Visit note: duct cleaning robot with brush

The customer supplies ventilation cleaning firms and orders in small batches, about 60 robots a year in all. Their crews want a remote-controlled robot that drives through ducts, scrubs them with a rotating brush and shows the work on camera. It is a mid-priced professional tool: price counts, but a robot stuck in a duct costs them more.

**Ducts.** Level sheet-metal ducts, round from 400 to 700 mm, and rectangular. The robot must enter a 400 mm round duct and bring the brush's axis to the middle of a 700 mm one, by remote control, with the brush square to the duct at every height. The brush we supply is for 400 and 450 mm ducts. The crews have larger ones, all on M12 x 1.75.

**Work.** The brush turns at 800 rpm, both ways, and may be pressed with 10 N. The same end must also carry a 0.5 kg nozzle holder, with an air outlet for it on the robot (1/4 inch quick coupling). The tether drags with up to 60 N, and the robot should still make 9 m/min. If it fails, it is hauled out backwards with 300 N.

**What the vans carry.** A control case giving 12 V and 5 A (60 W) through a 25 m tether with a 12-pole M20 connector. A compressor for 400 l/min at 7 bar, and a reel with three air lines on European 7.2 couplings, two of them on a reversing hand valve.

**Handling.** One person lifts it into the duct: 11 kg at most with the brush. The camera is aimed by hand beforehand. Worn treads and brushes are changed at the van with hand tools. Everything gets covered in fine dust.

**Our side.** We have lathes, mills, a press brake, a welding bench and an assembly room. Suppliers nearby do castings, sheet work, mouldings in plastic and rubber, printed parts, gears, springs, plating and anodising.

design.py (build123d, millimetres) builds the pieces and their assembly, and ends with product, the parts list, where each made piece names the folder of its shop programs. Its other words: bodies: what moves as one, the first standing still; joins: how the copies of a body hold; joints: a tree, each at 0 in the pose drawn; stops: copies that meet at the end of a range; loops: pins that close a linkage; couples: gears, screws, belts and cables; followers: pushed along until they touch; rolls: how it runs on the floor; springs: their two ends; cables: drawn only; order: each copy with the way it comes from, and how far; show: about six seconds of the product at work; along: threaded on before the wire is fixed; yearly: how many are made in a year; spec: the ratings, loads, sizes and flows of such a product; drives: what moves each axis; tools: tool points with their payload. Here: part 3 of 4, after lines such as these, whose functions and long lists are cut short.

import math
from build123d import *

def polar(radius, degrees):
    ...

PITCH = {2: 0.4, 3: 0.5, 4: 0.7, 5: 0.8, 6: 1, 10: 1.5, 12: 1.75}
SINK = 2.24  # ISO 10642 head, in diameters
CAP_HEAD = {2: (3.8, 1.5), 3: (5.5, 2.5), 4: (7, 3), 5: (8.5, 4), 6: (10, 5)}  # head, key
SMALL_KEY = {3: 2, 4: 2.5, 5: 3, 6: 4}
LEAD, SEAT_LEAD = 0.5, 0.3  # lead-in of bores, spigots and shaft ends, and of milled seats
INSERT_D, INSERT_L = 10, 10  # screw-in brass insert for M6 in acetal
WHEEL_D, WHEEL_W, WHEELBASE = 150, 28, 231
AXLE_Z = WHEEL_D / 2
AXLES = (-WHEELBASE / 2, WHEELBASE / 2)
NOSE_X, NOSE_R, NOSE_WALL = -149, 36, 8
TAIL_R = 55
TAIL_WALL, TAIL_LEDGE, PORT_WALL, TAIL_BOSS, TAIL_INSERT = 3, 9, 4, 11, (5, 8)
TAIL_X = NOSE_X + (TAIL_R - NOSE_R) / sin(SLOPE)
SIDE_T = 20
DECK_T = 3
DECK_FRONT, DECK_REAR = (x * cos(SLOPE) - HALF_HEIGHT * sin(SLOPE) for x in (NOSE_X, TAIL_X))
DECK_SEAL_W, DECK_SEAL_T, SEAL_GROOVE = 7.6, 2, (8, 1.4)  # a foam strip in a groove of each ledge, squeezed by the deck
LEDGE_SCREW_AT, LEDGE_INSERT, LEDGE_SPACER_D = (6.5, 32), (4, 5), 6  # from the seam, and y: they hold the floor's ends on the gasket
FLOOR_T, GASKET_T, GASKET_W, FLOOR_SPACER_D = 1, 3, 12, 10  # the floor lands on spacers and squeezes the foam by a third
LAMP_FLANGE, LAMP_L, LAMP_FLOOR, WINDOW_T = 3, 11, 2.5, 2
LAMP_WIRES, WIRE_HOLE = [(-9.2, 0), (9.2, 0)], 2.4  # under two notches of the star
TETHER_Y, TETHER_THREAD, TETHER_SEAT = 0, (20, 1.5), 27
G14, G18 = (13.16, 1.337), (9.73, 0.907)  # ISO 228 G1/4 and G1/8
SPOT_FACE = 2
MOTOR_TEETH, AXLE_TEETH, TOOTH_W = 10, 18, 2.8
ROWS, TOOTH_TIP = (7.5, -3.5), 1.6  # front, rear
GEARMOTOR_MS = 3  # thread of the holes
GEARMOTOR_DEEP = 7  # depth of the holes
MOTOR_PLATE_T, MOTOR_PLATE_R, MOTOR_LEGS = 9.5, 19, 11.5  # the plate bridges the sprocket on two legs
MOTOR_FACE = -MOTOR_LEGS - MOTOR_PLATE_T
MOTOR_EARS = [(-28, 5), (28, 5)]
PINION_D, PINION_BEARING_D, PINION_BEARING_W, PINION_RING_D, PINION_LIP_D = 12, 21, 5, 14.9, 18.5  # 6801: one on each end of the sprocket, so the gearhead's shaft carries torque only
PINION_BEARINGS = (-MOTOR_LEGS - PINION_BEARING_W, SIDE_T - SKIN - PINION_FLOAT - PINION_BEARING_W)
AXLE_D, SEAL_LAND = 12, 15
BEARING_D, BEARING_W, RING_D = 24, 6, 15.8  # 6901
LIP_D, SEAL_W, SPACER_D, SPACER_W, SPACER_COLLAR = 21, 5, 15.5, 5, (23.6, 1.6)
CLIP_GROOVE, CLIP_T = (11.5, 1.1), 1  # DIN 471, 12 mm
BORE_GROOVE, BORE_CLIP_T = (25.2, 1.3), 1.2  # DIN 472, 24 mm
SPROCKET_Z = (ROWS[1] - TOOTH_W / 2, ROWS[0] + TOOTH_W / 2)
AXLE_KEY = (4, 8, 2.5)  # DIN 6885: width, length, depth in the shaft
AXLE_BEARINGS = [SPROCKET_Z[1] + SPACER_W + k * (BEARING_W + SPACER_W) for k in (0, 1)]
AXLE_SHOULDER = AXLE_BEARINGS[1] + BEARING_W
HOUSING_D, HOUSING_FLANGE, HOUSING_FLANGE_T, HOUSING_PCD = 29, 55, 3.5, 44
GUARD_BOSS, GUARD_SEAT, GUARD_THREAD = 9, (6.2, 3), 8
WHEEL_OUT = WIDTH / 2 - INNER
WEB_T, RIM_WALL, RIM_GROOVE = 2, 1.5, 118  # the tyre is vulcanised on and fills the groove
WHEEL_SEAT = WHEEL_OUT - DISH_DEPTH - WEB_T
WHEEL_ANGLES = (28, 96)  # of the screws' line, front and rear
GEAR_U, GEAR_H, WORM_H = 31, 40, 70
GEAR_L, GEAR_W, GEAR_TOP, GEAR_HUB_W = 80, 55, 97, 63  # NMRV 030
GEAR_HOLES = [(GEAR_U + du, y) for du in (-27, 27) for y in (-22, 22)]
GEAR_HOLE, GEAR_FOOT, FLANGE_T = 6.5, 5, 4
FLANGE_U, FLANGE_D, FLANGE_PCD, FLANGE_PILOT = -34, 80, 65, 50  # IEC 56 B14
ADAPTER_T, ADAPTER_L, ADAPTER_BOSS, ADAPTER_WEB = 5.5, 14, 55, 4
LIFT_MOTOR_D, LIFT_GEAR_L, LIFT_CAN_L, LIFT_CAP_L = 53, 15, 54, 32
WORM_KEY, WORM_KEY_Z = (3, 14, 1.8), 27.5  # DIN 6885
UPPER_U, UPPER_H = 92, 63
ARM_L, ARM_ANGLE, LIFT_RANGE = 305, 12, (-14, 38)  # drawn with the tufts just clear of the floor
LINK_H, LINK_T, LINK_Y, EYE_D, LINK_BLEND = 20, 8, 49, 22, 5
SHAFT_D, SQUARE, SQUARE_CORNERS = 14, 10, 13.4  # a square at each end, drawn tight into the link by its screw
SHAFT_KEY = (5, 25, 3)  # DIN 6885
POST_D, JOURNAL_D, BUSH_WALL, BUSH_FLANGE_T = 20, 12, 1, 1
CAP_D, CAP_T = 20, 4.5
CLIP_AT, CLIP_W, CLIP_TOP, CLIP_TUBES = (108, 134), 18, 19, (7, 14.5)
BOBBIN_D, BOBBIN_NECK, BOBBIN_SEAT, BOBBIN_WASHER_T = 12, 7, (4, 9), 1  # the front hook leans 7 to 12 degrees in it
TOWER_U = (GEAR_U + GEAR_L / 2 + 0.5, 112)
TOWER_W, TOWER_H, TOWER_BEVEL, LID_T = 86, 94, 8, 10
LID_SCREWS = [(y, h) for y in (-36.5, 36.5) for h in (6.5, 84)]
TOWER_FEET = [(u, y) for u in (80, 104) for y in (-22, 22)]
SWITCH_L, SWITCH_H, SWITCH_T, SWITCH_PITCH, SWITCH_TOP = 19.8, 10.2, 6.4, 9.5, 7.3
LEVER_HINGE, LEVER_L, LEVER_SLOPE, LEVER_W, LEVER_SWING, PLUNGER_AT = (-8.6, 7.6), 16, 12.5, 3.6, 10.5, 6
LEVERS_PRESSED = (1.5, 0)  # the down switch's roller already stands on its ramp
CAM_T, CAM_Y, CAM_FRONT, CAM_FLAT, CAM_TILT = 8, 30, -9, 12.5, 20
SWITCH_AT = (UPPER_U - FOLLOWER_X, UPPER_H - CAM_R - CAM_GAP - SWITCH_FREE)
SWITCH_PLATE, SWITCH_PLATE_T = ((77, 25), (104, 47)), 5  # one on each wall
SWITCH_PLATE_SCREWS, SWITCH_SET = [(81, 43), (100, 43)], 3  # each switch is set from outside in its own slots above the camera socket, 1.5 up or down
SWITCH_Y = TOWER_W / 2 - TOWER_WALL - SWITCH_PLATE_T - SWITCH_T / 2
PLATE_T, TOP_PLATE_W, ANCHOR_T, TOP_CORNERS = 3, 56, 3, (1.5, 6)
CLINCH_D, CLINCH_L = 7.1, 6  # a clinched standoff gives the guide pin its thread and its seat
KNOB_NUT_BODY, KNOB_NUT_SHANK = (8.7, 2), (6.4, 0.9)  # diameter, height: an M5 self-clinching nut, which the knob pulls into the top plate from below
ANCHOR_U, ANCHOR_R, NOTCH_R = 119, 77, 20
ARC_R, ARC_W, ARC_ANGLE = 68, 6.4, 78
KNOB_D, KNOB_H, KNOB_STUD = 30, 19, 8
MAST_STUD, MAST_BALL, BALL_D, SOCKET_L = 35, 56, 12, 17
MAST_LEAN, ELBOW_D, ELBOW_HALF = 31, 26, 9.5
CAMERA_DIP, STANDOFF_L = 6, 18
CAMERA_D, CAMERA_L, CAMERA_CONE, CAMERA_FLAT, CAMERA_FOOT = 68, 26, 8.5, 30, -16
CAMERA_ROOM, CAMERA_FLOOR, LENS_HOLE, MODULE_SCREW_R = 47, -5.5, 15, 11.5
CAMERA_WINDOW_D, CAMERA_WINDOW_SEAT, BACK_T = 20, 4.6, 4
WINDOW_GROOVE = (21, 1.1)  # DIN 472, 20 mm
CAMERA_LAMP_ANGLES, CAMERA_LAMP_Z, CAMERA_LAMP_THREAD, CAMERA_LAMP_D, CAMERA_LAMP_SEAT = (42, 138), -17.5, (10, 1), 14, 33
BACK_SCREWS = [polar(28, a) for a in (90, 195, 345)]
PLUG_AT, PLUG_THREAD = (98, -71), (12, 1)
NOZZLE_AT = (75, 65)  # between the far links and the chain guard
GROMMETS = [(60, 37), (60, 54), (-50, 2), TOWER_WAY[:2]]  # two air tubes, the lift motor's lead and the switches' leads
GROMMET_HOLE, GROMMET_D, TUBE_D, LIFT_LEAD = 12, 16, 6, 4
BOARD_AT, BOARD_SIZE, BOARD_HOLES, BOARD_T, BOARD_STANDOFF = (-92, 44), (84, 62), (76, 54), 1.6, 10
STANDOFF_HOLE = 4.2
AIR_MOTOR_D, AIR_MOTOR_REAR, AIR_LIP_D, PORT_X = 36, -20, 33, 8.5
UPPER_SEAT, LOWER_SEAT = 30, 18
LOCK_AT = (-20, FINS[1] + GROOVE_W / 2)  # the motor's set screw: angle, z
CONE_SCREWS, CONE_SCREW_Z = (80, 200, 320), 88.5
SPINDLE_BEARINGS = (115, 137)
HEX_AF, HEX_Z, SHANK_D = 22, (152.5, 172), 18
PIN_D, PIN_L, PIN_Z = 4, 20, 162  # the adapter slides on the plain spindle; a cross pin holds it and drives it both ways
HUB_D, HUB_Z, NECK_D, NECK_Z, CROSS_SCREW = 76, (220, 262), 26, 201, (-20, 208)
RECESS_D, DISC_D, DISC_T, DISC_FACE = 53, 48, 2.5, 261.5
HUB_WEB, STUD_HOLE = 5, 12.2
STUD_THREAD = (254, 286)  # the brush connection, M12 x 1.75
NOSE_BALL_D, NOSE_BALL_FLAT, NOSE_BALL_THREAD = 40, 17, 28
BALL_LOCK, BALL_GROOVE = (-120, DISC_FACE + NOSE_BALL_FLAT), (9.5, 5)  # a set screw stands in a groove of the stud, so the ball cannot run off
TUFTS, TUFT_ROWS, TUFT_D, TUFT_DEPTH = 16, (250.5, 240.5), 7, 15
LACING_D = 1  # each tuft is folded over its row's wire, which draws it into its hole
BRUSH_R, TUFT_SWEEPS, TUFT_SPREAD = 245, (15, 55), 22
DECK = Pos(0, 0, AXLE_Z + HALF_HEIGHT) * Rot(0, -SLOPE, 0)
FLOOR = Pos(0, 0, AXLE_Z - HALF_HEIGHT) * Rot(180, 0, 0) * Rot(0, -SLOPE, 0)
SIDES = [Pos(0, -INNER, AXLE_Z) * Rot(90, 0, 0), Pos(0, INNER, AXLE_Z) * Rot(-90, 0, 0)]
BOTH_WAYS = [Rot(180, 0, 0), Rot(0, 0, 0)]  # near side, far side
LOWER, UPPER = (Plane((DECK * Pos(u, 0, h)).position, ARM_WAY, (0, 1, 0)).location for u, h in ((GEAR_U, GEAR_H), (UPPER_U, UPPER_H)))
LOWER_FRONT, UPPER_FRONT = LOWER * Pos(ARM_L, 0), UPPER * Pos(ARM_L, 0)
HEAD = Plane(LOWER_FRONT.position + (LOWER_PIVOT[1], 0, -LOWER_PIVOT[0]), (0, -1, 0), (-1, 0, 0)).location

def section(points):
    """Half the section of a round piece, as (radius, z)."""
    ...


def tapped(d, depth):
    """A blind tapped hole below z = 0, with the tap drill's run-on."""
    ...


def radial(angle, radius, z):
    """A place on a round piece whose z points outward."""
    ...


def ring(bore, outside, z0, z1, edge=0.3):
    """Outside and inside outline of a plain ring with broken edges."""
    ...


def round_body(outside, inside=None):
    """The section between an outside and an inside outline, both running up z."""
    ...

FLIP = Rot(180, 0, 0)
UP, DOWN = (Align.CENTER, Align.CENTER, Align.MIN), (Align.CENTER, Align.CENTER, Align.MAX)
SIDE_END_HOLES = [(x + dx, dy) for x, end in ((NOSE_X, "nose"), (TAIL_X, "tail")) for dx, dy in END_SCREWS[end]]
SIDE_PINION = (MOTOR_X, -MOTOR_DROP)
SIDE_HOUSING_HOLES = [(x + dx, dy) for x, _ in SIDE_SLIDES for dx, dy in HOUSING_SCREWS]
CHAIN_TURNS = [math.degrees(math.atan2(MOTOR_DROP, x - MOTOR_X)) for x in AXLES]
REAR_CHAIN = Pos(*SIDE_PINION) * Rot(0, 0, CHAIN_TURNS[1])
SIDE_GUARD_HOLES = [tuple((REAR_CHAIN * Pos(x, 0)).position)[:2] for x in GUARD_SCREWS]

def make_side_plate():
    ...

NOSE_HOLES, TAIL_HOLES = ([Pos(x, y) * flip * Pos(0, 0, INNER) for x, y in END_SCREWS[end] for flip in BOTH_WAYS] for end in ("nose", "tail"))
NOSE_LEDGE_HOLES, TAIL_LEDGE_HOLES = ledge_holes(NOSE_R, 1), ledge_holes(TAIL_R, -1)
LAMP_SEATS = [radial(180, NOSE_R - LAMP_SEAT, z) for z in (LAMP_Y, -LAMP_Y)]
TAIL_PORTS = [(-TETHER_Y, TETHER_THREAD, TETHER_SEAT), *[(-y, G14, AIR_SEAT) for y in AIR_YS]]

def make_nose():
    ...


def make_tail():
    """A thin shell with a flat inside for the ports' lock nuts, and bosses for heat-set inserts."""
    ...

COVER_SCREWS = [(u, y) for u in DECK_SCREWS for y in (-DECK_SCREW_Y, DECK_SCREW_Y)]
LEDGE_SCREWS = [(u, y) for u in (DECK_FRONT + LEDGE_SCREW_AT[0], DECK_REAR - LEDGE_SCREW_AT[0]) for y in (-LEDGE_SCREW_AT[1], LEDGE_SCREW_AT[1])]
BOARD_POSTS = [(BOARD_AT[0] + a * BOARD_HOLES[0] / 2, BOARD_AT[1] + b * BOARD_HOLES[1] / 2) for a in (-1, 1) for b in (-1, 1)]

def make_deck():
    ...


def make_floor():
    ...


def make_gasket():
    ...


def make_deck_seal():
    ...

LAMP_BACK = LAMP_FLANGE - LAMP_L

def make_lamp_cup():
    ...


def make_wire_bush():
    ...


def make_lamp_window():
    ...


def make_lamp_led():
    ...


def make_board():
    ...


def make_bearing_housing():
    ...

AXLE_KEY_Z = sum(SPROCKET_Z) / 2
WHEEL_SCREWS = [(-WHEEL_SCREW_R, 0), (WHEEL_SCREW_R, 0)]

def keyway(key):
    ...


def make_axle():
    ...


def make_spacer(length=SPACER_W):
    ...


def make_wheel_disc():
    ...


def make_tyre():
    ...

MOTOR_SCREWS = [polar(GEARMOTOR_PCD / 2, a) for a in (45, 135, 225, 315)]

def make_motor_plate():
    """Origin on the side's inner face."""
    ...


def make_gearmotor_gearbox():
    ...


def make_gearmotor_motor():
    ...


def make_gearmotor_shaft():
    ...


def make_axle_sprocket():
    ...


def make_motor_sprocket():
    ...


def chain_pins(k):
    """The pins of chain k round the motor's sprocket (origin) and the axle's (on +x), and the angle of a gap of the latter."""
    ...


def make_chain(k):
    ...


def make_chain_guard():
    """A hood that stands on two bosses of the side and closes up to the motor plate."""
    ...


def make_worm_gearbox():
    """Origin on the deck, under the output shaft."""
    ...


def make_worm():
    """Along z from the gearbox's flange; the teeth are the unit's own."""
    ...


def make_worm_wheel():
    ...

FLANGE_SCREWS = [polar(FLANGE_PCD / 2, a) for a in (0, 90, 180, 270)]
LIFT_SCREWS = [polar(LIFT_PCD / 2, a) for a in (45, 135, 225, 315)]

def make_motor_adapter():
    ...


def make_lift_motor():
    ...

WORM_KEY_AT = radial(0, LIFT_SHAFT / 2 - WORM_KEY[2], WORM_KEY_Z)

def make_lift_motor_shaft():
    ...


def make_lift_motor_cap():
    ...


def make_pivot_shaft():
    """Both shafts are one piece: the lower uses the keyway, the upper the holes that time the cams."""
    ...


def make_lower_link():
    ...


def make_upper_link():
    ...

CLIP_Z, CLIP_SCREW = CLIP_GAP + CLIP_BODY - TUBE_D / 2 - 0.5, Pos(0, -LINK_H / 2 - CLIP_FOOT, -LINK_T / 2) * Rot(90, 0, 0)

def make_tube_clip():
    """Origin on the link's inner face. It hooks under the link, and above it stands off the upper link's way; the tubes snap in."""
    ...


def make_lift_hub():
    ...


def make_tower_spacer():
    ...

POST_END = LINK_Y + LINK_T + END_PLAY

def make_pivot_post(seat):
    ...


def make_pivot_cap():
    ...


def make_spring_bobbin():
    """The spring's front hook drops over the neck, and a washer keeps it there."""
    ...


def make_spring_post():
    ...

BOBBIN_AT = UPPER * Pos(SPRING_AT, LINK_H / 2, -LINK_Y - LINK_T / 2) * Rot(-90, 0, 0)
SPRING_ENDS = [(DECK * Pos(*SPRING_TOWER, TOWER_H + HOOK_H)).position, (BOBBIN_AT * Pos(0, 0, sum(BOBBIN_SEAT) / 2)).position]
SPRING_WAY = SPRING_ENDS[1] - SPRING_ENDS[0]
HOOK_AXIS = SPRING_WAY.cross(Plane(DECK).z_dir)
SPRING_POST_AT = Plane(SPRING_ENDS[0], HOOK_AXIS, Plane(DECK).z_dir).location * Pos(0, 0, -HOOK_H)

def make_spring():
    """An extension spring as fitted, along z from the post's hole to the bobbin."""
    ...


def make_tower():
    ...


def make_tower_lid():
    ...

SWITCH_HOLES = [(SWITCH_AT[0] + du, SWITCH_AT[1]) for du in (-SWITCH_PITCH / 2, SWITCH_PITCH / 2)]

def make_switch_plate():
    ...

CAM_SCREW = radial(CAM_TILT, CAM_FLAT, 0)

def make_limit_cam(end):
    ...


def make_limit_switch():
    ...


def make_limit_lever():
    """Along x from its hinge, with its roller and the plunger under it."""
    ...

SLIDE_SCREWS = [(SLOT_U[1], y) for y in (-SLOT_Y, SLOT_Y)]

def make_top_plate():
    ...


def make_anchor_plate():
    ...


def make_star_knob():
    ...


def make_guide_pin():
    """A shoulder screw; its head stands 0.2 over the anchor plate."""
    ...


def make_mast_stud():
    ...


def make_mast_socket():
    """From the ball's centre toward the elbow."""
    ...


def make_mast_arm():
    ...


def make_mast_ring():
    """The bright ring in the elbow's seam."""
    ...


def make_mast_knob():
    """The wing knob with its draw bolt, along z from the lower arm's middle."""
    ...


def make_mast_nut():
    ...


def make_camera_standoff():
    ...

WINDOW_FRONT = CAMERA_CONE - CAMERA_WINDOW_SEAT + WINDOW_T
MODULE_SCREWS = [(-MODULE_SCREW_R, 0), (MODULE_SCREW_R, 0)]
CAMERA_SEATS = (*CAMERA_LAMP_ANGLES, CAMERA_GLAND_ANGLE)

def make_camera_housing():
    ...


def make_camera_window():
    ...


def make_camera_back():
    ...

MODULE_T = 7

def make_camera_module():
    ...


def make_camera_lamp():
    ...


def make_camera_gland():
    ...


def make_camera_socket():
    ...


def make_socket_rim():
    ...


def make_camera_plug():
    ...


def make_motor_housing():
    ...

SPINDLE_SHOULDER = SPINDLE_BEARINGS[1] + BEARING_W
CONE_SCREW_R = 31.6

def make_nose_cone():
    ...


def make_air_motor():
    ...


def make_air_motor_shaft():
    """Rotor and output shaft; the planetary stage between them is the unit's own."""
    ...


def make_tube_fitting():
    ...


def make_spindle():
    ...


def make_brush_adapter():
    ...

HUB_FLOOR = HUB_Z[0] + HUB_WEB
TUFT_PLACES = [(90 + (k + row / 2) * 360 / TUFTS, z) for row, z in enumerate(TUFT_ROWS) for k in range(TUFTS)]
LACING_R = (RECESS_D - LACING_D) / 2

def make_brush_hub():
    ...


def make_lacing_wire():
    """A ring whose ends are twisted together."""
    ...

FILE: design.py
CLAMP_DISC = ([(SHANK_D / 2, HUB_FLOOR), (SHANK_D / 2, DISC_FACE - DISC_T), (DISC_D / 2, DISC_FACE - DISC_T), (DISC_D / 2, DISC_FACE - LEAD), (DISC_D / 2 - LEAD, DISC_FACE)],
              [(STUD_HOLE / 2, HUB_FLOOR), (STUD_HOLE / 2, DISC_FACE)])


def make_clamp_disc():
    with BuildPart() as disc:
        revolve(round_body(*CLAMP_DISC), Axis.Z)
    return disc.part


BALL_SCREW = radial(BALL_LOCK[0], NOSE_BALL_D / 2, NOSE_BALL_FLAT)


def make_nose_ball():
    with BuildPart() as ball:
        with Locations((0, 0, NOSE_BALL_FLAT)):
            Sphere(NOSE_BALL_D / 2)
        Box(NOSE_BALL_D, NOSE_BALL_D, NOSE_BALL_D, align=DOWN, mode=Mode.SUBTRACT)
        with Locations(FLIP):
            add(tapped(12, NOSE_BALL_THREAD), mode=Mode.SUBTRACT)
        with Locations(BALL_SCREW):
            Cylinder(4 / 2, NOSE_BALL_D, mode=Mode.SUBTRACT)
    return ball.part


def make_tuft(reach, sweep_back):
    """Along z from the brush's axis, leaning to +x: a fluted bundle that frays into strands."""
    root, fray = HUB_D / 2 + 1, 0.76 * reach
    lean = lambda z: sweep_back * ((z - root) / (reach - root)) ** 1.3
    spread = lambda z: TUFT_D / 2 + (TUFT_SPREAD - TUFT_D / 2) * (z - root) / (reach - root)
    strands = [polar(r, 360 * k / n + 17 * n) for r, n in ((0.17, 3), (0.5, 9), (0.82, 14)) for k in range(n)]
    with BuildPart() as tuft:
        with Locations((0, 0, HUB_D / 2 - TUFT_DEPTH)):
            Cylinder(TUFT_D / 2, TUFT_DEPTH + 1, align=UP)
        Torus(LACING_R, LACING_D / 2 + 0.02, rotation=(0, 90, 0), mode=Mode.SUBTRACT)  # the fold
        flutes = Wire([Edge.make_spline([polar(0.97 - 0.14 * (k % 2), 20 * k) for k in range(18)], periodic=True)])
        add(Solid.make_loft([Pos(lean(z), 0, z) * flutes.scale(spread(z), about=(0, 0, 0)) for z in (root, (root + fray) / 2, fray)]))
        filaments = []
        for k, (x, y) in enumerate(strands):
            foot, tip = (Vector(lean(z) + x * spread(z), y * spread(z), z) for z in (fray, reach - 7 * k % 11))
            filaments.append(Solid.extrude(Pos(foot) * Rot(0, 0, 40 * k) * Face(Wire.make_rect(3, 2.4)), tip - foot))
        add(filaments)
    return tuft.part


# ======== Fittings and standard parts
def hexagon(across):
    with BuildSketch() as sketch:
        RegularPolygon(across / 2, 6, major_radius=False)
    return sketch.sketch


def disc(radius):
    with BuildSketch() as sketch:
        Circle(radius)
    return sketch.sketch


def make_tether_socket():
    r = TETHER_THREAD[0] / 2
    with BuildPart() as socket:
        revolve(section([(0, -12), (r, -12), (r, 0), (12.5, 0), (12.5, 3), (r, 3), (r, 12), (8.3, 12), (8.3, 3), (0, 3)]), Axis.Z)
        with Locations((0, 0, -16)):
            with Locations(*[polar(6, a) for a in range(0, 360, 40)], *[polar(2.2, a) for a in (0, 120, 240)]):
                Cylinder(0.75, 26, align=UP)
    return socket.part


def make_air_plug():
    """EURO 7.2 quick-coupling plug on G1/4, with a push-in socket behind."""
    with BuildPart() as plug:
        revolve(round_body([(5.5, -20), (5.5, -8), (G14[0] / 2, -8), (G14[0] / 2, 0), (6, 0), (6, 13), (4.7, 14), (4.7, 17), (6, 18), (6, 20), (5, 21), (5, 26)]), Axis.Z)
        extrude(hexagon(17), 6)
        revolve(round_body([(TUBE_D / 2 + 0.1, -20), (TUBE_D / 2 + 0.1, -6), (2.5, -6), (2.5, 2), (3.6, 3), (3.6, 26)]), Axis.Z, mode=Mode.SUBTRACT)
    return plug.part


def make_nozzle_coupling():
    """A 1/4 inch quick-coupling socket, with a push-in socket below."""
    r = PLUG_THREAD[0] / 2
    with BuildPart() as coupling:
        revolve(round_body([(5, -18), (5, -7), (r, -7), (r, 0), (7, 0), (7, 14), (8.5, 14), (8.5, 31), (7, 32)]), Axis.Z)
        extrude(hexagon(15), 7)
        revolve(round_body([(TUBE_D / 2 + 0.1, -18), (TUBE_D / 2 + 0.1, -5), (2.5, -5), (2.5, 16), (4.1, 17), (4.1, 32)]), Axis.Z, mode=Mode.SUBTRACT)
    return coupling.part


def make_grommet(bore):
    """Pushed in from above, tapered lip first."""
    hole, lip = GROMMET_HOLE / 2, GROMMET_HOLE / 2 + 0.6
    outside = [(hole - 0.8, -3), (lip, -0.5), (lip, 0), (hole, 0), (hole, DECK_T), (GROMMET_D / 2, DECK_T), (GROMMET_D / 2, DECK_T + 1.2), (GROMMET_D / 2 - 0.8, DECK_T + 2)]
    with BuildPart() as grommet:
        revolve(round_body(outside, [(bore / 2 + 0.05, -3), (bore / 2 + 0.05, DECK_T + 2)]), Axis.Z)
    return grommet.part


def make_bearing_ring(bore, outside, width=BEARING_W):
    with BuildPart() as race:
        Cylinder(outside / 2, width, align=UP)
        Cylinder(bore / 2, width, align=UP, mode=Mode.SUBTRACT)
    return race.part


def make_shaft_seal():
    r, out = SEAL_LAND / 2, BEARING_D / 2
    with BuildPart() as seal:
        revolve(section([(out, 0.4), (out, SEAL_W), (r + 1, SEAL_W), (r, SEAL_W - 0.4), (r + 1, SEAL_W - 1.4), (r, 1.4), (r + 1, 0.4), (r + 2, 0.8), (r + 1.8, SEAL_W - 1.5), (out - 1.2, SEAL_W - 1.5), (out - 1.2, 0), (out - 0.4, 0)]), Axis.Z)
    return seal.part


def make_circlip(bore, outside, lug_r, thick):
    with BuildPart() as clip:
        with BuildSketch():
            Circle(outside / 2)
            Circle(bore / 2, mode=Mode.SUBTRACT)
            with Locations(polar(lug_r, 22), polar(lug_r, -22)):
                Circle(1.5)
                Circle(0.8, mode=Mode.SUBTRACT)
            Rectangle(outside, 2.5, align=(Align.MIN, Align.CENTER), mode=Mode.SUBTRACT)
        extrude(amount=thick)
    return clip.part


def make_bush(bore, length):
    r = bore / 2
    with BuildPart() as bush:
        revolve(round_body([(r + 0.5, BUSH_FLANGE_T - length), (r + BUSH_WALL, 1.8 - length), (r + BUSH_WALL, 0), (r + 4, 0), (r + 4, BUSH_FLANGE_T)], [(r + 0.02, BUSH_FLANGE_T - length), (r + 0.02, BUSH_FLANGE_T)]), Axis.Z)
    return bush.part


def make_key(key):
    with BuildPart() as bar:
        extrude(keyway(key), key[0])
    return bar.part


def make_screw(kind, d, length):
    """ISO 4762 cap, ISO 7380 button, plain or flanged, ISO 10642 countersunk or ISO 4026 set screw."""
    r, tip = d / 2, [(0.38 * d, -length), (d / 2, 0.12 * d - length)]
    head, key = {"cap": lambda: ([(r, 0), (CAP_HEAD[d][0] / 2, 0), (CAP_HEAD[d][0] / 2, 0.9 * d), (CAP_HEAD[d][0] * 0.45, d)], CAP_HEAD[d][1]),
                 "button": lambda: ([(r, 0), (0.95 * d, 0), (0.95 * d, 0.08 * d), (0.86 * d, 0.22 * d), (0.65 * d, 0.42 * d), (0.38 * d, 0.55 * d)], SMALL_KEY[d]),
                 "flanged": lambda: ([(r, 0), (1.17 * d, 0), (1.17 * d, 0.18 * d), (0.86 * d, 0.2 * d), (0.65 * d, 0.42 * d), (0.38 * d, 0.55 * d)], SMALL_KEY[d]),
                 "sunk": lambda: ([(r, -0.62 * d), (SINK * r, 0)], SMALL_KEY[d]),
                 "set": lambda: ([(r, 0)], r)}[kind]()
    with BuildPart() as screw:
        revolve(round_body(tip + head), Axis.Z)
        extrude(Pos(0, 0, head[-1][1]) * hexagon(key), -(0.55 if kind == "cap" else 0.42) * d, mode=Mode.SUBTRACT)
    return screw.part


def make_flange_screw():
    with BuildPart() as screw:
        extrude(hexagon(7), 4.4)
        revolve(round_body([(1.5, -12), (2, -11.5), (2, 0), (5, 0), (5, 0.8), (3.5, 1.6)]), Axis.Z)
    return screw.part


def make_nut(d, across, height, collar=0):
    """A plain nut, or with the collar of a nylon insert."""
    with BuildPart() as nut:
        extrude(hexagon(across), height)
        Cylinder(0.46 * across, height + collar, align=UP)
        Cylinder(d / 2, height + collar, align=UP, mode=Mode.SUBTRACT)
    return nut.part


def make_spring_pin():
    with BuildPart() as pin:
        revolve(round_body(*ring(PIN_D - 1.6, PIN_D, -PIN_L / 2, PIN_L / 2)), Axis.Z)
        Box(0.4, PIN_D, PIN_L, align=(Align.CENTER, Align.MIN, Align.CENTER), mode=Mode.SUBTRACT)
    return pin.part


def make_insert(d, outside, length):
    with BuildPart() as insert:
        Cylinder(outside / 2, length, align=DOWN)
        Cylinder(d / 2, length, align=DOWN, mode=Mode.SUBTRACT)
    return insert.part


def make_washer(bore, outside, thick):
    """A washer, a spacer or a clinched standoff."""
    with BuildPart() as washer:
        Cylinder(outside / 2, thick, align=UP)
        Cylinder(bore / 2, thick, align=UP, mode=Mode.SUBTRACT)
    return washer.part


def make_knob_nut():
    with BuildPart() as nut:
        Cylinder(KNOB_NUT_BODY[0] / 2, KNOB_NUT_BODY[1], align=UP)
        Cylinder(KNOB_NUT_SHANK[0] / 2, KNOB_NUT_SHANK[1], align=DOWN)
        Hole(5 / 2)
    return nut.part


def make_dome_nut():
    with BuildPart() as nut:
        extrude(hexagon(7), 3.2)
        Cylinder(3.3, 4.7, align=UP)
        with Locations((0, 0, 4.7)):
            Sphere(3.3)
        Cylinder(4 / 2, 4.8, align=UP, mode=Mode.SUBTRACT)
    return nut.part


# ======== Places
def nearest(angle, wanted, step):
    return angle + round((wanted - angle) / step) * step


HUBS = [side * Pos(x, 0) for side in SIDES for x in AXLES]  # near front, near rear, far front, far rear
TURNED = [side * Pos(x, 0) * Rot(0, 0, nearest(chain_pins(k)[1], WHEEL_ANGLES[k], 360 / AXLE_TEETH)) for side in SIDES for k, x in enumerate(AXLES)]
MOTORS = [side * Pos(*SIDE_PINION) for side in SIDES]
GUARDS = [side * REAR_CHAIN for side in SIDES]
PINION_SEATS = [motor * Pos(0, 0, z) for motor in MOTORS for z in PINION_BEARINGS]
ENDS = [Pos(x, 0, AXLE_Z) * Rot(90, 0, 0) for x in (NOSE_X, TAIL_X)]
LEDGE_INSERTS = [end * hole for end, places in zip(ENDS, (NOSE_LEDGE_HOLES, TAIL_LEDGE_HOLES)) for hole in places]
DECK_SEALS = [(DECK_FRONT + SEAL_GROOVE[0] / 2, 0), (DECK_REAR - SEAL_GROOVE[0] / 2, 0)]
LAMPS = [ENDS[0] * seat for seat in LAMP_SEATS]
PORTS = [ENDS[1] * radial(0, TAIL_R - SPOT_FACE, z) for z, _, _ in TAIL_PORTS]
BOARD = DECK * Pos(*BOARD_AT, -BOARD_STANDOFF) * Rot(180, 0, 0)
WORM = DECK * Pos(FLANGE_U, 0, WORM_H) * Rot(0, 90, 0)
LIFT_ADAPTER = DECK * Pos(FLANGE_U, 0, WORM_H) * Rot(0, -90, 0)
LIFT_MOTOR = WORM * Pos(0, 0, -ADAPTER_L)
TOWER = DECK * Plane((0, 0, 0), (0, 1, 0), (1, 0, 0)).location
TOWER_SIDE = DECK * Rot(90, 0, 0)  # x to the rear, y up, z toward the near wall
SWITCHES = [TOWER_SIDE * Pos(*SWITCH_AT, z) for z in (SWITCH_Y, -SWITCH_Y)]  # down, up
SWITCH_PLATES = [TOWER_SIDE * Pos(0, 0, side * (SWITCH_Y + (SWITCH_T + SWITCH_PLATE_T) / 2) - SWITCH_PLATE_T / 2) for side in (1, -1)]
LEVERS = [switch * Pos(*LEVER_HINGE) * Rot(0, 0, LEVER_SLOPE - pressed) for switch, pressed in zip(SWITCHES, LEVERS_PRESSED)]
CAMS = [TOWER_SIDE * Pos(UPPER_U, UPPER_H, z) for z in (CAM_Y, -CAM_Y)]
ANCHOR = DECK * Pos(0, 0, GEAR_TOP + PLATE_T)
FOOT = ANCHOR * Pos(ANCHOR_U + ARC_R, 0, ANCHOR_T)
FOOT_BALL = Pos((FOOT * Pos(0, 0, MAST_STUD)).position) * Rot(0, -MAST_LEAN, 0)
ELBOW = Pos((FOOT_BALL * Pos(0, 0, MAST_BALL)).position)
HEAD_BALL = ELBOW * Pos(0, 2 * ELBOW_HALF, MAST_BALL) * Rot(180, 0, 0)
MAST_TOP = Pos(HEAD_BALL.position) * Rot(0, -CAMERA_DIP, 0) * Pos(0, 0, MAST_STUD)
CAMERA_AT = MAST_TOP * Pos(CAMERA_FOOT, 0, STANDOFF_L + CAMERA_FLAT) * Plane((0, 0, 0), (0, -1, 0), (-1, 0, 0)).location
*CAMERA_LAMPS, GLAND = (CAMERA_AT * radial(a, CAMERA_LAMP_SEAT, CAMERA_LAMP_Z) for a in CAMERA_SEATS)
PLUG, NOZZLE = DECK * Pos(*PLUG_AT), DECK * Pos(*NOZZLE_AT)

CLIPS = [LOWER * Pos(x, 0, LINK_Y) * Rot(0, 180, 0) for x in CLIP_AT]
FITTINGS = [HEAD * Pos(x, 0, AIR_MOTOR_REAR) * Rot(180, 0, 0) for x in (PORT_X, -PORT_X)]
FRONT_PIVOTS = [pivot * way for pivot in (UPPER_FRONT, LOWER_FRONT) for way in BOTH_WAYS]
BEARINGS = [hub * Pos(0, 0, z) for hub in HUBS for z in AXLE_BEARINGS] + [HEAD * Pos(0, 0, z) for z in SPINDLE_BEARINGS]
BORE_ENDS = [hub * Pos(0, 0, AXLE_SHOULDER) for hub in HUBS] + [HEAD * Pos(0, 0, SPINDLE_SHOULDER)]
CAPS = [pivot * Pos(0, 0, POST_END) for pivot in FRONT_PIVOTS] + [UPPER * way * Pos(0, 0, LINK_Y + LINK_T) for way in BOTH_WAYS]
FRONT_TUFTS, REAR_TUFTS = ([HEAD * radial(a, 0, z) for a, z in TUFT_PLACES if z == row] for row in TUFT_ROWS)
CROSS_BOLT = HEAD * radial(CROSS_SCREW[0], 0, CROSS_SCREW[1])


def each(places, piece):
    return [piece.moved(place) for place in places]


def on(frame, points, z=0, turn=Rot(0, 0, 0)):
    return [frame * Pos(x, y, z) * turn for x, y in points]


if __name__ == "__main__":
    assembly = Compound(children=[
        *each(SIDES, make_side_plate()),  # Side plate
        ENDS[0] * make_nose(),  # Nose-1
        ENDS[1] * make_tail(),  # Tail-1
        *each([ENDS[1] * p for p in TAIL_HOLES], make_insert(4, *TAIL_INSERT)),  # Tail insert
        *each([p for side in SIDES for p in on(side, SIDE_END_HOLES, SIDE_T)], make_screw("button", 4, 30)),  # End screw
        DECK * Pos(0, 0, -DECK_T) * make_deck(),  # Deck-1
        *each(on(DECK, COVER_SCREWS), make_screw("sunk", 5, 10)),  # Deck screw
        *each(on(DECK, DECK_SEALS, -DECK_T - (SEAL_GROOVE[1] + DECK_SEAL_T) / 2), make_deck_seal()),  # Deck seal
        FLOOR * Pos(0, 0, -(DECK_T + FLOOR_T + GASKET_T) / 2) * make_gasket(),  # Floor gasket-1
        *each(on(FLOOR, COVER_SCREWS, -DECK_T), make_washer(5.3, FLOOR_SPACER_D, DECK_T - FLOOR_T)),  # Floor spacer
        FLOOR * Pos(0, 0, -FLOOR_T) * make_floor(),  # Floor-1
        *each(on(FLOOR, COVER_SCREWS), make_screw("button", 5, 10)),  # Floor screw
        *each(LEDGE_INSERTS, make_insert(3, *LEDGE_INSERT)),  # Ledge insert
        *each(on(FLOOR, LEDGE_SCREWS, -DECK_T), make_washer(3.2, LEDGE_SPACER_D, DECK_T - FLOOR_T)),  # Ledge spacer
        *each(on(FLOOR, LEDGE_SCREWS), make_screw("button", 3, 8)),  # Ledge screw
        *each(LAMPS, make_lamp_cup()),  # Lamp cup
        *each([p for lamp in LAMPS for p in on(lamp, LAMP_WIRES, LAMP_BACK)], make_wire_bush()),  # Wire bush
        *each([p * Pos(0, 0, LAMP_BACK + LAMP_FLOOR) for p in LAMPS], make_lamp_led()),  # Lamp LED
        *each([p * Pos(0, 0, LAMP_FLANGE - WINDOW_T) for p in LAMPS], make_lamp_window()),  # Lamp window
        PORTS[0] * make_tether_socket(),  # Tether socket-1
        *each(PORTS[1:], make_air_plug()),  # Air plug
        PORTS[0] * Pos(0, 0, -PORT_WALL) * FLIP * make_nut(TETHER_THREAD[0], 24, 3),  # Tether nut-1
        *each([p * Pos(0, 0, -PORT_WALL) * FLIP for p in PORTS[1:]], make_nut(G14[0], 17, 4)),  # Air plug nut
        NOZZLE * make_nozzle_coupling(),  # Nozzle coupling-1
        *each(on(DECK, [PLUG_AT, NOZZLE_AT], -DECK_T, FLIP), make_nut(PLUG_THREAD[0], 15, 2.5)),  # Deck nut
        *each(on(DECK, GROMMETS[:2], -DECK_T), make_grommet(TUBE_D)),  # Tube grommet
        *each(on(DECK, GROMMETS[2:], -DECK_T), make_grommet(LIFT_LEAD)),  # Lead grommet
        *each(on(DECK, BOARD_POSTS, 0, FLIP), make_washer(3, STANDOFF_HOLE, BOARD_STANDOFF)),  # Board standoff
        BOARD * make_board(),  # Distribution board-1
        *each(on(DECK, BOARD_POSTS, -BOARD_STANDOFF - BOARD_T, FLIP), make_screw("cap", 3, 6)),  # Board screw
        *each(HUBS, make_bearing_housing()),  # Bearing housing
        *each([p for side in SIDES for p in on(side, SIDE_HOUSING_HOLES, SIDE_T + HOUSING_FLANGE_T)], make_screw("flanged", 4, 10)),  # Housing screw
        *each(BEARINGS, make_bearing_ring(RING_D + 0.6, BEARING_D)),  # Bearing outer ring
        *each(BEARINGS, make_bearing_ring(AXLE_D, RING_D)),  # Bearing inner ring
        *each(BORE_ENDS, make_circlip(20.6, BORE_GROOVE[0], 10, BORE_CLIP_T)),  # Bore circlip
        *each([p * Pos(0, 0, 2.2) for p in BORE_ENDS], make_shaft_seal()),  # Shaft seal
        *each(TURNED, make_axle()),  # Axle
        *each([hub * Pos(0, 0, z - SPACER_W) for hub in HUBS for z in AXLE_BEARINGS], make_spacer()),  # Axle spacer
        *each([p * radial(0, AXLE_D / 2 - AXLE_KEY[2], AXLE_KEY_Z) for p in TURNED], make_key(AXLE_KEY)),  # Axle key
        *each([p * Pos(0, 0, SPROCKET_Z[k % 2]) * Rot(180 * (k % 2), 0, 0) for k, p in enumerate(TURNED, 1)], make_axle_sprocket()),  # Axle sprocket
        *each([p * Pos(0, 0, SPROCKET_Z[0] - CLIP_T) for p in TURNED], make_circlip(CLIP_GROOVE[0], 14.8, 7.4, CLIP_T)),  # Axle circlip
        *each([p * Pos(0, 0, WHEEL_OUT - WHEEL_W) for p in TURNED], make_wheel_disc()),  # Wheel disc
        *each([p * Pos(0, 0, WHEEL_OUT - WHEEL_W) for p in TURNED], make_tyre()),  # Tyre
        *each([p for hub in TURNED for p in on(hub, WHEEL_SCREWS, WHEEL_SEAT + WEB_T)], make_screw("button", 5, 8)),  # Wheel screw
        *each(MOTORS, make_motor_plate()),  # Motor plate
        *each(PINION_SEATS, make_bearing_ring(PINION_RING_D + 0.6, PINION_BEARING_D, PINION_BEARING_W)),  # Sprocket bearing outer ring
        *each(PINION_SEATS, make_bearing_ring(PINION_D, PINION_RING_D, PINION_BEARING_W)),  # Sprocket bearing inner ring
        *each([p * Pos(0, 0, MOTOR_FACE) for p in MOTORS], make_gearmotor_gearbox()),  # Wheel gearbox
        *each([p * Pos(0, 0, MOTOR_FACE) for p in MOTORS], make_gearmotor_motor()),  # Wheel motor
        *each([p * Pos(0, 0, MOTOR_FACE) for p in MOTORS], make_gearmotor_shaft()),  # Wheel motor shaft
        *each([p for motor in MOTORS for p in on(motor, MOTOR_SCREWS, -MOTOR_LEGS)], make_screw("button", 3, 14)),  # Wheel motor screw
        *each([p for motor in MOTORS for p in on(motor, MOTOR_EARS, MOTOR_FACE, FLIP)], make_screw("cap", 4, 30)),  # Motor plate screw
        *each(MOTORS, make_motor_sprocket()),  # Motor sprocket
        *each([p * Pos(0, 0, ROWS[0]) * Rot(0, 0, CHAIN_TURNS[0]) for p in MOTORS], make_chain(0)),  # Front chain
        *each([p * Pos(0, 0, ROWS[1]) * Rot(0, 0, CHAIN_TURNS[1]) for p in MOTORS], make_chain(1)),  # Rear chain
        *each(GUARDS, make_chain_guard()),  # Chain guard
        *each([p for side in SIDES for p in on(side, SIDE_GUARD_HOLES, -GUARD_SEAT[1], FLIP)], make_screw("cap", 3, 10)),  # Guard screw
        DECK * Pos(GEAR_U, 0) * make_worm_gearbox(),  # Worm gearbox-1
        WORM * make_worm(),  # Worm-1
        LOWER * make_worm_wheel(),  # Worm wheel-1
        *each(on(DECK, GEAR_HOLES, -DECK_T, FLIP), make_screw("button", 6, 16)),  # Gearbox screw
        *each(on(DECK, GEAR_HOLES, GEAR_FOOT), make_nut(6, 10, 5.2, 1.8)),  # Gearbox nut
        LIFT_ADAPTER * make_motor_adapter(),  # Motor adapter-1
        *each(on(LIFT_ADAPTER, FLANGE_SCREWS, ADAPTER_T), make_screw("cap", 5, 16)),  # Adapter screw
        *each(on(LIFT_ADAPTER, FLANGE_SCREWS, -FLANGE_T, FLIP), make_nut(5, 8, 4.7, 1.5)),  # Adapter nut
        LIFT_MOTOR * make_lift_motor(),  # Lift motor-1
        LIFT_MOTOR * Pos(0, 0, -LIFT_GEAR_L - LIFT_CAN_L) * make_lift_motor_cap(),  # Lift motor end cap-1
        LIFT_MOTOR * make_lift_motor_shaft(),  # Lift motor shaft-1
        LIFT_MOTOR * WORM_KEY_AT * make_key(WORM_KEY),  # Worm key-1
        *each(on(LIFT_MOTOR, LIFT_SCREWS, ADAPTER_WEB), make_screw("cap", 4, 10)),  # Lift motor screw
        *each([LOWER, UPPER], make_pivot_shaft()),  # Pivot shaft
        LOWER * radial(90, SHAFT_D / 2 - SHAFT_KEY[2], 0) * make_key(SHAFT_KEY),  # Shaft key-1
        *each([LOWER * way for way in BOTH_WAYS], make_lift_hub()),  # Lift hub
        *each([LOWER * Pos(0, 0, z) for z in (-LINK_Y - LINK_T, LINK_Y)], make_lower_link()),  # Lower link
        *each([LOWER * way * Pos(0, 0, LINK_Y + LINK_T) for way in BOTH_WAYS], make_washer(6.4, 18, 1.6)),  # Shaft washer
        *each([LOWER * way * Pos(0, 0, LINK_Y + LINK_T + 1.6) for way in BOTH_WAYS], make_screw("cap", 6, 12)),  # Shaft screw
        *each([UPPER * Pos(0, 0, z) for z in (-LINK_Y - LINK_T, LINK_Y)], make_upper_link()),  # Upper link
        *each([UPPER * way for way in BOTH_WAYS], make_tower_spacer()),  # Tower spacer
        *each([UPPER * way * Pos(0, 0, TOWER_W / 2) for way in BOTH_WAYS], make_bush(SHAFT_D, 6)),  # Tower bush
        *each([p * Pos(0, 0, LINK_Y) * FLIP for p in FRONT_PIVOTS], make_bush(JOURNAL_D, LINK_T + BUSH_FLANGE_T)),  # Link bush
        *each(FRONT_PIVOTS[:2], make_pivot_post(UPPER_SEAT)),  # Upper post
        *each(FRONT_PIVOTS[2:], make_pivot_post(LOWER_SEAT)),  # Lower post
        *each(CAPS, make_pivot_cap()),  # Pivot cap
        *each([p * Pos(0, 0, CAP_T) for p in CAPS[:2]], make_screw("sunk", 6, 40)),  # Upper post screw
        *each([p * Pos(0, 0, CAP_T) for p in CAPS[2:4]], make_screw("sunk", 6, 60)),  # Lower post screw
        *each([p * Pos(0, 0, CAP_T) for p in CAPS[4:]], make_screw("sunk", 6, 16)),  # Cap screw
        *each(CLIPS, make_tube_clip()),  # Tube clip
        *each([p * CLIP_SCREW for p in CLIPS], make_screw("button", 3, 10)),  # Clip screw
        SPRING_POST_AT * make_spring_post(),  # Spring post-1
        BOBBIN_AT * make_spring_bobbin(),  # Spring bobbin-1
        BOBBIN_AT * Pos(0, 0, BOBBIN_SEAT[1]) * make_washer(4.3, BOBBIN_D, BOBBIN_WASHER_T),  # Bobbin washer-1
        BOBBIN_AT * Pos(0, 0, BOBBIN_SEAT[1] + BOBBIN_WASHER_T) * make_screw("button", 4, 16),  # Bobbin screw-1
        Plane(SPRING_ENDS[0], HOOK_AXIS, SPRING_WAY).location * make_spring(),  # Assist spring-1
        TOWER * make_tower(),  # Tower-1
        *each(on(DECK, TOWER_FEET, -DECK_T, FLIP), make_screw("cap", 4, 10)),  # Tower screw
        TOWER * Pos(0, 0, TOWER_U[1]) * make_tower_lid(),  # Tower lid-1
        *each(on(TOWER, LID_SCREWS, TOWER_U[1] + LID_T), make_screw("button", 4, 16)),  # Lid screw
        *each(SWITCH_PLATES, make_switch_plate()),  # Switch plate
        *each([TOWER_SIDE * Pos(u, h) * way * Pos(0, 0, TOWER_W / 2) for way in BOTH_WAYS[::-1] for u, h in SWITCH_PLATE_SCREWS], make_screw("button", 3, 8)),  # Switch plate screw
        *each(SWITCHES, make_limit_switch()),  # Limit switch
        *each(LEVERS, make_limit_lever()),  # Limit switch lever
        *each([TOWER_SIDE * Pos(u, h) * way * Pos(0, 0, SWITCH_T / 2 - SWITCH_Y) for way in BOTH_WAYS for u, h in SWITCH_HOLES], make_screw("cap", 2, 10)),  # Switch screw
        CAMS[0] * make_limit_cam(LIFT_RANGE[0]),  # Down limit cam-1
        CAMS[1] * make_limit_cam(LIFT_RANGE[1]),  # Up limit cam-1
        *each([cam * CAM_SCREW for cam in CAMS], make_screw("button", 3, 10)),  # Cam screw
        DECK * Pos(0, 0, GEAR_TOP) * make_top_plate(),  # Top plate-1
        ANCHOR * Pos(*SLIDE_SCREWS[0]) * FLIP * make_washer(4, CLINCH_D, CLINCH_L),  # Pin standoff-1
        DECK * Pos(*SLIDE_SCREWS[1], GEAR_TOP) * FLIP * make_knob_nut(),  # Knob nut-1
        *each(on(DECK, GEAR_HOLES, GEAR_TOP - GEAR_FOOT, FLIP), make_flange_screw()),  # Top plate bolt
        *each(on(ANCHOR, GEAR_HOLES), make_dome_nut()),  # Dome nut
        ANCHOR * make_anchor_plate(),  # Anchor plate-1
        ANCHOR * Pos(*SLIDE_SCREWS[0]) * make_guide_pin(),  # Guide pin-1
        ANCHOR * Pos(*SLIDE_SCREWS[1], ANCHOR_T) * make_star_knob(),  # Star knob-1
        *each([FOOT, MAST_TOP * FLIP], make_mast_stud()),  # Mast stud
        *each([FOOT_BALL * Rot(0, 0, 180), HEAD_BALL * Rot(0, 0, 180)], make_mast_socket()),  # Mast socket
        FOOT_BALL * make_mast_arm(),  # Lower mast arm-1
        HEAD_BALL * make_mast_arm(),  # Upper mast arm-1
        ELBOW * Pos(0, ELBOW_HALF) * Rot(-90, 0, 0) * make_mast_ring(),  # Mast elbow ring-1
        ELBOW * Rot(-90, 0, 0) * Rot(0, 0, 50) * make_mast_knob(),  # Mast wing knob-1
        FOOT * Pos(0, 0, -ANCHOR_T) * FLIP * make_mast_nut(),  # Mast nut-1
        MAST_TOP * make_camera_standoff(),  # Camera standoff-1
        CAMERA_AT * make_camera_housing(),  # Camera housing-1
        CAMERA_AT * Pos(0, 0, CAMERA_CONE - CAMERA_WINDOW_SEAT) * make_camera_window(),  # Camera window-1
        CAMERA_AT * Pos(0, 0, WINDOW_FRONT) * Rot(0, 0, -90) * make_circlip(16.4, WINDOW_GROOVE[0], 7.8, 1),  # Window circlip-1
        CAMERA_AT * Pos(0, 0, CAMERA_FLOOR) * make_camera_module(),  # Camera module-1
        *each(on(CAMERA_AT, MODULE_SCREWS, CAMERA_FLOOR - MODULE_T, FLIP), make_screw("cap", 2, 12)),  # Module screw
        *each(CAMERA_LAMPS, make_camera_lamp()),  # Camera lamp
        GLAND * make_camera_gland(),  # Camera gland-1
        CAMERA_AT * Pos(0, 0, -CAMERA_L) * make_camera_back(),  # Camera back-1
        *each(on(CAMERA_AT, BACK_SCREWS, -CAMERA_L - BACK_T, FLIP), make_screw("sunk", 3, 10)),  # Back screw
        PLUG * make_camera_socket(),  # Camera socket-1
        PLUG * make_socket_rim(),  # Camera socket rim-1
        PLUG * make_camera_plug(),  # Camera plug-1
        HEAD * make_motor_housing(),  # Motor housing-1
        *each([*[p * Pos(0, 0, UPPER_SEAT) for p in FRONT_PIVOTS[:2]], CAMERA_AT * radial(-90, CAMERA_FLAT, CAMERA_FOOT)], make_insert(6, INSERT_D, INSERT_L)),  # Brass insert
        HEAD * make_air_motor(),  # Air motor-1
        HEAD * make_air_motor_shaft(),  # Air motor shaft-1
        HEAD * radial(LOCK_AT[0], AIR_MOTOR_D / 2 - 1 + 12, LOCK_AT[1]) * make_screw("set", 6, 12),  # Motor set screw-1
        *each(FITTINGS, make_tube_fitting()),  # Tube fitting
        HEAD * make_nose_cone(),  # Nose cone-1
        *each([HEAD * radial(a, CONE_SCREW_R, CONE_SCREW_Z) for a in CONE_SCREWS], make_screw("sunk", 3, 12)),  # Cone screw
        HEAD * make_spindle(),  # Spindle-1
        HEAD * Pos(0, 0, SPINDLE_BEARINGS[0] + BEARING_W) * make_spacer(SPINDLE_BEARINGS[1] - SPINDLE_BEARINGS[0] - BEARING_W),  # Spindle spacer-1
        HEAD * make_brush_adapter(),  # Brush adapter-1
        HEAD * radial(90, 0, PIN_Z) * make_spring_pin(),  # Spindle pin-1
        HEAD * make_brush_hub(),  # Brush hub-1
        CROSS_BOLT * Pos(0, 0, NECK_D / 2) * make_screw("cap", 4, 35),  # Cross screw-1
        CROSS_BOLT * FLIP * Pos(0, 0, NECK_D / 2) * make_nut(4, 7, 3.2, 1.8),  # Cross nut-1
        *each(FRONT_TUFTS, make_tuft(BRUSH_R, TUFT_SWEEPS[0])),  # Front tuft
        *each(REAR_TUFTS, make_tuft(BRUSH_R, TUFT_SWEEPS[1])),  # Rear tuft
        *each([HEAD * Pos(0, 0, z) for z in TUFT_ROWS], make_lacing_wire()),  # Lacing wire
        HEAD * make_clamp_disc(),  # Clamp disc-1
        HEAD * Pos(0, 0, DISC_FACE) * make_nose_ball(),  # Nose ball-1
        HEAD * radial(BALL_LOCK[0], BALL_GROOVE[0] / 2 + 12, BALL_LOCK[1]) * make_screw("set", 4, 12),  # Ball set screw-1
    ])


def made(name, material, finish, **more):
    return {name: {"folder": name.lower().replace(" ", "_"), "material": material, "finish": finish, **more}}


def bought(name, sold_as, material, finish, grams, threads=(), **more):
    return {name: {"bought": sold_as, "material": material, "finish": finish, "grams": grams, **({"threads": list(threads)} if threads else {}), **more}}


def standard(name, size, finish="stainless steel", **more):
    return {name: {"bought": size, "finish": finish, **more}}


def thread(male, size, start, end):
    d, pitch = size if isinstance(size, tuple) else (size, PITCH[size])
    return {"male": male, "d": d, "pitch": pitch, "from": list(start), "to": list(end)}


def holes(size, places, z0, z1):
    return [thread(False, size, (x, y, z0), (x, y, z1)) for x, y in places]


def named(piece, *numbers):
    return [f"{piece}-{k}" for k in numbers]


def run(piece, count, block=0):
    """The copies of one of several equal sets."""
    return named(piece, *range(block * count + 1, (block + 1) * count + 1))


def at(frame, x=0, y=0, z=0):
    return [round(v, 3) for v in (frame * Pos(x, y, z)).position]


def way(frame, x=0, y=0, z=1):
    return [round(v, 5) for v in ((frame * Pos(x, y, z)).position - frame.position).normalized()]


ALU, HARD_ALU, SHEET_ALU = "aluminium 6061-T6", "aluminium 7075-T6", "aluminium 5052-H32"
POM, STAINLESS, FREE_STAINLESS = "acetal (POM)", "stainless steel 304", "stainless steel 303"
HARD_STAINLESS = "stainless steel, hardened"  # clinch parts for stainless sheet
ANODISED, BLACK, BRIGHT, DARK_STEEL = "black anodised", "black plastic", "aluminium", "blackened steel"
WHEEL_MOTOR = "planetary gear motor 36 mm, 12 V, 60 rpm, 3 N m"
LIFT_GEARMOTOR = "planetary gear motor 53 mm, 12 V, 100 rpm, 0.6 N m, 1.2 A"
GEARBOX = "worm gearbox NMRV 030, 80:1, 13 N m, self-locking"
AIR_MOTOR = "reversible geared vane air motor 0.11 kW, 800 rpm, 3 N m, 340 l/min at 7 bar"
MAST = "articulating camera arm with central friction brake, M6 studs"
SWITCH = "limit microswitch with roller lever, 20 mm, 5 A 250 V, solder tags"
SOCKET = "square panel socket, 5 poles, 24 V 4 A, M12 x 1"
FILAMENT, BLUE = "tuft of nylon brush filament 0.8 mm", "#2e3192 plastic"

PIECES = {
    **made("Side plate", ALU, ANODISED), **made("Nose", POM, BLACK), **made("Tail", "PA12", BLACK),
    **made("Deck", SHEET_ALU, ANODISED), **made("Floor", SHEET_ALU, ANODISED), **made("Floor gasket", "foam", "black foam"), **made("Deck seal", "foam", "black foam"),
    **made("Lamp cup", ALU, BRIGHT), **made("Lamp window", "acrylic", "clear"), **made("Distribution board", "FR4", "green plastic"),
    **made("Bearing housing", ALU, ANODISED), **made("Axle", HARD_ALU, ANODISED), **made("Axle spacer", ALU, BRIGHT),
    **made("Wheel disc", ALU, BRIGHT), **made("Tyre", "rubber NR", "#262422 rubber"), **made("Motor plate", ALU, BRIGHT), **made("Motor sprocket", "steel C45", DARK_STEEL),
    **made("Motor adapter", ALU, BRIGHT), **made("Pivot shaft", HARD_ALU, ANODISED), **made("Lift hub", POM, BLACK),
    **made("Lower link", ALU, ANODISED), **made("Upper link", ALU, ANODISED), **made("Tower spacer", POM, BLACK),
    **made("Upper post", ALU, ANODISED), **made("Lower post", ALU, ANODISED), **made("Pivot cap", ALU, ANODISED),
    **made("Spring bobbin", FREE_STAINLESS, "stainless steel"), **made("Spring post", FREE_STAINLESS, "stainless steel"),
    **made("Tower", ALU, ANODISED), **made("Tower lid", POM, BLACK), **made("Switch plate", SHEET_ALU, BRIGHT), **made("Down limit cam", ALU, BRIGHT), **made("Up limit cam", ALU, BRIGHT),
    **made("Top plate", STAINLESS, "stainless steel"), **made("Anchor plate", STAINLESS, "stainless steel"),
    **made("Camera housing", POM, BLACK), **made("Camera window", "acrylic", "clear"), **made("Camera back", POM, BLACK),
    **made("Motor housing", POM, BLACK), **made("Nose cone", POM, BLACK), **made("Spindle spacer", ALU, BRIGHT),
    **made("Spindle", FREE_STAINLESS, "stainless steel"),
    **made("Brush adapter", FREE_STAINLESS, "stainless steel", threads=[thread(True, 12, (0, 0, STUD_THREAD[0]), (0, 0, STUD_THREAD[1]))]),
    **made("Nose ball", POM, BLACK, threads=holes(12, [(0, 0)], 0, NOSE_BALL_THREAD)),
    **made("Brush hub", POM, "white plastic"), **made("Clamp disc", POM, "white plastic"),
    **made("Chain guard", "PA12", BLACK), **made("Tube clip", "PA12", BLACK),
    **bought("Lamp LED", "white power LED 1 W, 3.2 V, on a 20 mm aluminium star board", "aluminium", "white paint", 2),
    **bought("Wire bush", "insulating cable bush, bore 1.7, for a 2.4 mm hole", "PA6", "white plastic", 0.02),
    **bought("Tether socket", "circular panel socket, 12 poles, 60 V 7 A, M20 x 1.5", "brass", "nickel", 32, [thread(True, TETHER_THREAD, (0, 0, 0), (0, 0, -12))]),
    **bought("Air plug", "quick-coupling plug EURO 7.2, G1/4, push-in for 6 mm tube, 10 bar", "brass", "nickel", 26, [thread(True, G14, (0, 0, 0), (0, 0, -8))]),
    **bought("Nozzle coupling", "quick-coupling socket 1/4 inch, M12 x 1, push-in for 6 mm tube, 10 bar", "brass", "nickel", 45, [thread(True, PLUG_THREAD, (0, 0, 0), (0, 0, -7))]),
    **bought("Tether nut", "hex lock nut M20x1.5, 24 across flats, 3 high", "brass", "nickel", 5.3, holes(TETHER_THREAD, [(0, 0)], 0, 3)),
    **bought("Air plug nut", "hex lock nut G1/4, 17 across flats, 4 high", "brass", "nickel", 4.3, holes(G14, [(0, 0)], 0, 4)),
    **bought("Deck nut", "hex lock nut M12x1, 15 across flats, 2.5 high", "brass", "nickel", 1.9, holes(PLUG_THREAD, [(0, 0)], 0, 2.5)),
    **bought("Tube grommet", "push-in rubber grommet, bore 6, for a 12 mm hole in 3 mm sheet", "rubber", "black rubber", 1),
    **bought("Lead grommet", "push-in rubber grommet, bore 4, for a 12 mm hole in 3 mm sheet", "rubber", "black rubber", 1),
    **bought("Floor spacer", "aluminium round spacer M5 x 2, plain, outside 10", "aluminium", BRIGHT, 0.3),
    **bought("Ledge spacer", "aluminium round spacer M3 x 2, plain, outside 6", "aluminium", BRIGHT, 0.1),
    **bought("Brass insert", "screw-in threaded insert M6, outside M10 x 1.5, 10 long", "brass", "brass", 3.6, [thread(True, INSERT_D, (0, 0, 0), (0, 0, -INSERT_L)), thread(False, 6, (0, 0, 0), (0, 0, -INSERT_L))]),
    **standard("Tail insert", "INSERT M4x8", "brass"), **standard("Pin standoff", f"STANDOFF M4x{CLINCH_L}", material=HARD_STAINLESS), **standard("Knob nut", "CLINCH M5", material=HARD_STAINLESS),
    **standard("Board standoff", f"STANDOFF M3x{BOARD_STANDOFF}", DARK_STEEL), **standard("Ledge insert", "INSERT M3x5", "brass"),
    **standard("Bearing outer ring", "BEARING 6901", "steel"), **standard("Bearing inner ring", "BEARING 6901", "steel"),
    **standard("Sprocket bearing outer ring", "BEARING 6801", "steel"), **standard("Sprocket bearing inner ring", "BEARING 6801", "steel"),
    **bought("Bore circlip", "bore circlip DIN 472 24 x 1.2, groove 25.2 x 1.3", "spring steel", DARK_STEEL, 1.4, flexible=True),
    **bought("Axle circlip", "shaft circlip DIN 471 12 x 1, groove 11.5 x 1.1", "spring steel", DARK_STEEL, 0.5, flexible=True),
    **bought("Window circlip", "bore circlip DIN 472 20 x 1, groove 21 x 1.1", "spring steel", DARK_STEEL, 0.9, flexible=True),

    **bought("Spindle pin", "slotted spring pin ISO 8752 4 x 20, heavy duty, 11.24 kN", "spring steel", DARK_STEEL, 1.2, flexible=True),
    **bought("Shaft seal", "rotary shaft seal 15 x 24 x 5, type AS, nbr", "rubber", "black rubber", 3),
    **bought("Axle key", "parallel key DIN6885 A 4 x 4 x 8, steel C45", "steel C45", "steel", 0.9),
    **bought("Shaft key", "parallel key DIN6885 A 5 x 5 x 25, steel C45", "steel C45", "steel", 4.7),
    **bought("Worm key", "parallel key DIN6885 A 3 x 3 x 14, steel C45", "steel C45", "steel", 0.9),
    **bought("Axle sprocket", "sprocket 04C-1, 18 teeth, bore 12, keyway 4", "steel C45", "steel", 36),
    **bought("Housing screw", "flanged button head screw M4 x 10, flange 9.4", STAINLESS, "stainless steel", 1.6, [thread(True, 4, (0, 0, 0), (0, 0, -10))]),
    **bought("Front chain", "roller chain 04C-1, 58 links with connecting link", "steel", "grey steel", 51),
    **bought("Rear chain", "roller chain 04C-1, 44 links with connecting link", "steel", "grey steel", 39),
    **bought("Wheel gearbox", WHEEL_MOTOR, "steel and zinc", "steel", 181.7, holes(GEARMOTOR_MS, MOTOR_SCREWS, 0, -GEARMOTOR_DEEP)),
    **bought("Wheel motor", WHEEL_MOTOR, "zinc steel", "grey zinc steel", 215),
    **bought("Wheel motor shaft", WHEEL_MOTOR, "steel C45", "steel", 11),
    **bought("Worm gearbox", GEARBOX, "aluminium A380", BRIGHT, 790),
    **bought("Worm", GEARBOX, "steel", "steel", 120), **bought("Worm wheel", GEARBOX, "phosphor bronze", "bronze", 290),
    **bought("Lift motor", LIFT_GEARMOTOR, "steel", "#2b2b2b paint", 500, holes(4, LIFT_SCREWS, 0, -8)),
    **bought("Lift motor end cap", LIFT_GEARMOTOR, "aluminium", BRIGHT, 70), **bought("Lift motor shaft", LIFT_GEARMOTOR, "steel C45", "steel", 20),
    **bought("Tower bush", "flanged plain bush 14 x 16 x 6, flange 22, plastic", "filled pa6 with solid lubricant", "dark grey plastic", 0.7),
    **bought("Link bush", "flanged plain bush 12 x 14 x 9, flange 20, plastic", "filled pa6 with solid lubricant", "dark grey plastic", 0.8),
    **bought("Shaft washer", "large washer ISO 7093 M6", STAINLESS, "stainless steel", 2.8), **bought("Bobbin washer", "large washer ISO 7093 M4", STAINLESS, "stainless steel", 0.8),
    **bought("Assist spring", "extension spring 2 x 13, open wound, free length 108, 3.6 N/mm, open hooks", "spring steel", "zinc steel", 31),  # 150 N with the arm down, 17 N with it up
    **bought("Limit switch", SWITCH, "pbt", BLACK, 1.6), **bought("Limit switch lever", SWITCH, "stainless spring steel 301", "stainless steel", 0.25),
    **bought("Top plate bolt", "serrated hexagon flange screw M4 x 12, flange 10", STAINLESS, "stainless steel", 2.7, [thread(True, 4, (0, 0, 0), (0, 0, -12))]),  # its teeth hold it while the dome nut is tightened
    **bought("Guide pin", "shoulder screw 5 x 3.2, M4", STAINLESS, "stainless steel", 2.5, [thread(True, 4, (0, 0, 0), (0, 0, -5))]),
    **bought("Star knob", "star knob 30, M5x8 stud", "pa6, glass-filled", BLACK, 13, [thread(True, 5, (0, 0, 0), (0, 0, -KNOB_STUD))]),
    **bought("Mast stud", MAST, "steel and aluminium", ANODISED, 26, [thread(True, 6, (0, 0, 0), (0, 0, -10))]),
    **bought("Mast socket", MAST, "steel", "chrome", 14), **bought("Lower mast arm", MAST, "aluminium", ANODISED, 28), **bought("Upper mast arm", MAST, "aluminium", ANODISED, 28),
    **bought("Mast wing knob", MAST, "steel and PA6", BLACK, 16), **bought("Mast elbow ring", MAST, "steel", "chrome", 1),
    **bought("Mast nut", "knurled thumb nut with brass insert M6, 24 mm, black", "PA6", BLACK, 6, holes(6, [(0, 0)], 0, 12)),
    **bought("Camera standoff", "hexagon standoff M6 x 18, male and female", "aluminium", BRIGHT, 6, [thread(False, 6, (0, 0, 0), (0, 0, 12)), thread(True, 6, (0, 0, STANDOFF_L), (0, 0, STANDOFF_L + 8))]),
    **bought("Camera module", "colour board camera, analogue video, 5 V 0.6 W, with M12 lens", "FR4", BLACK, 12),
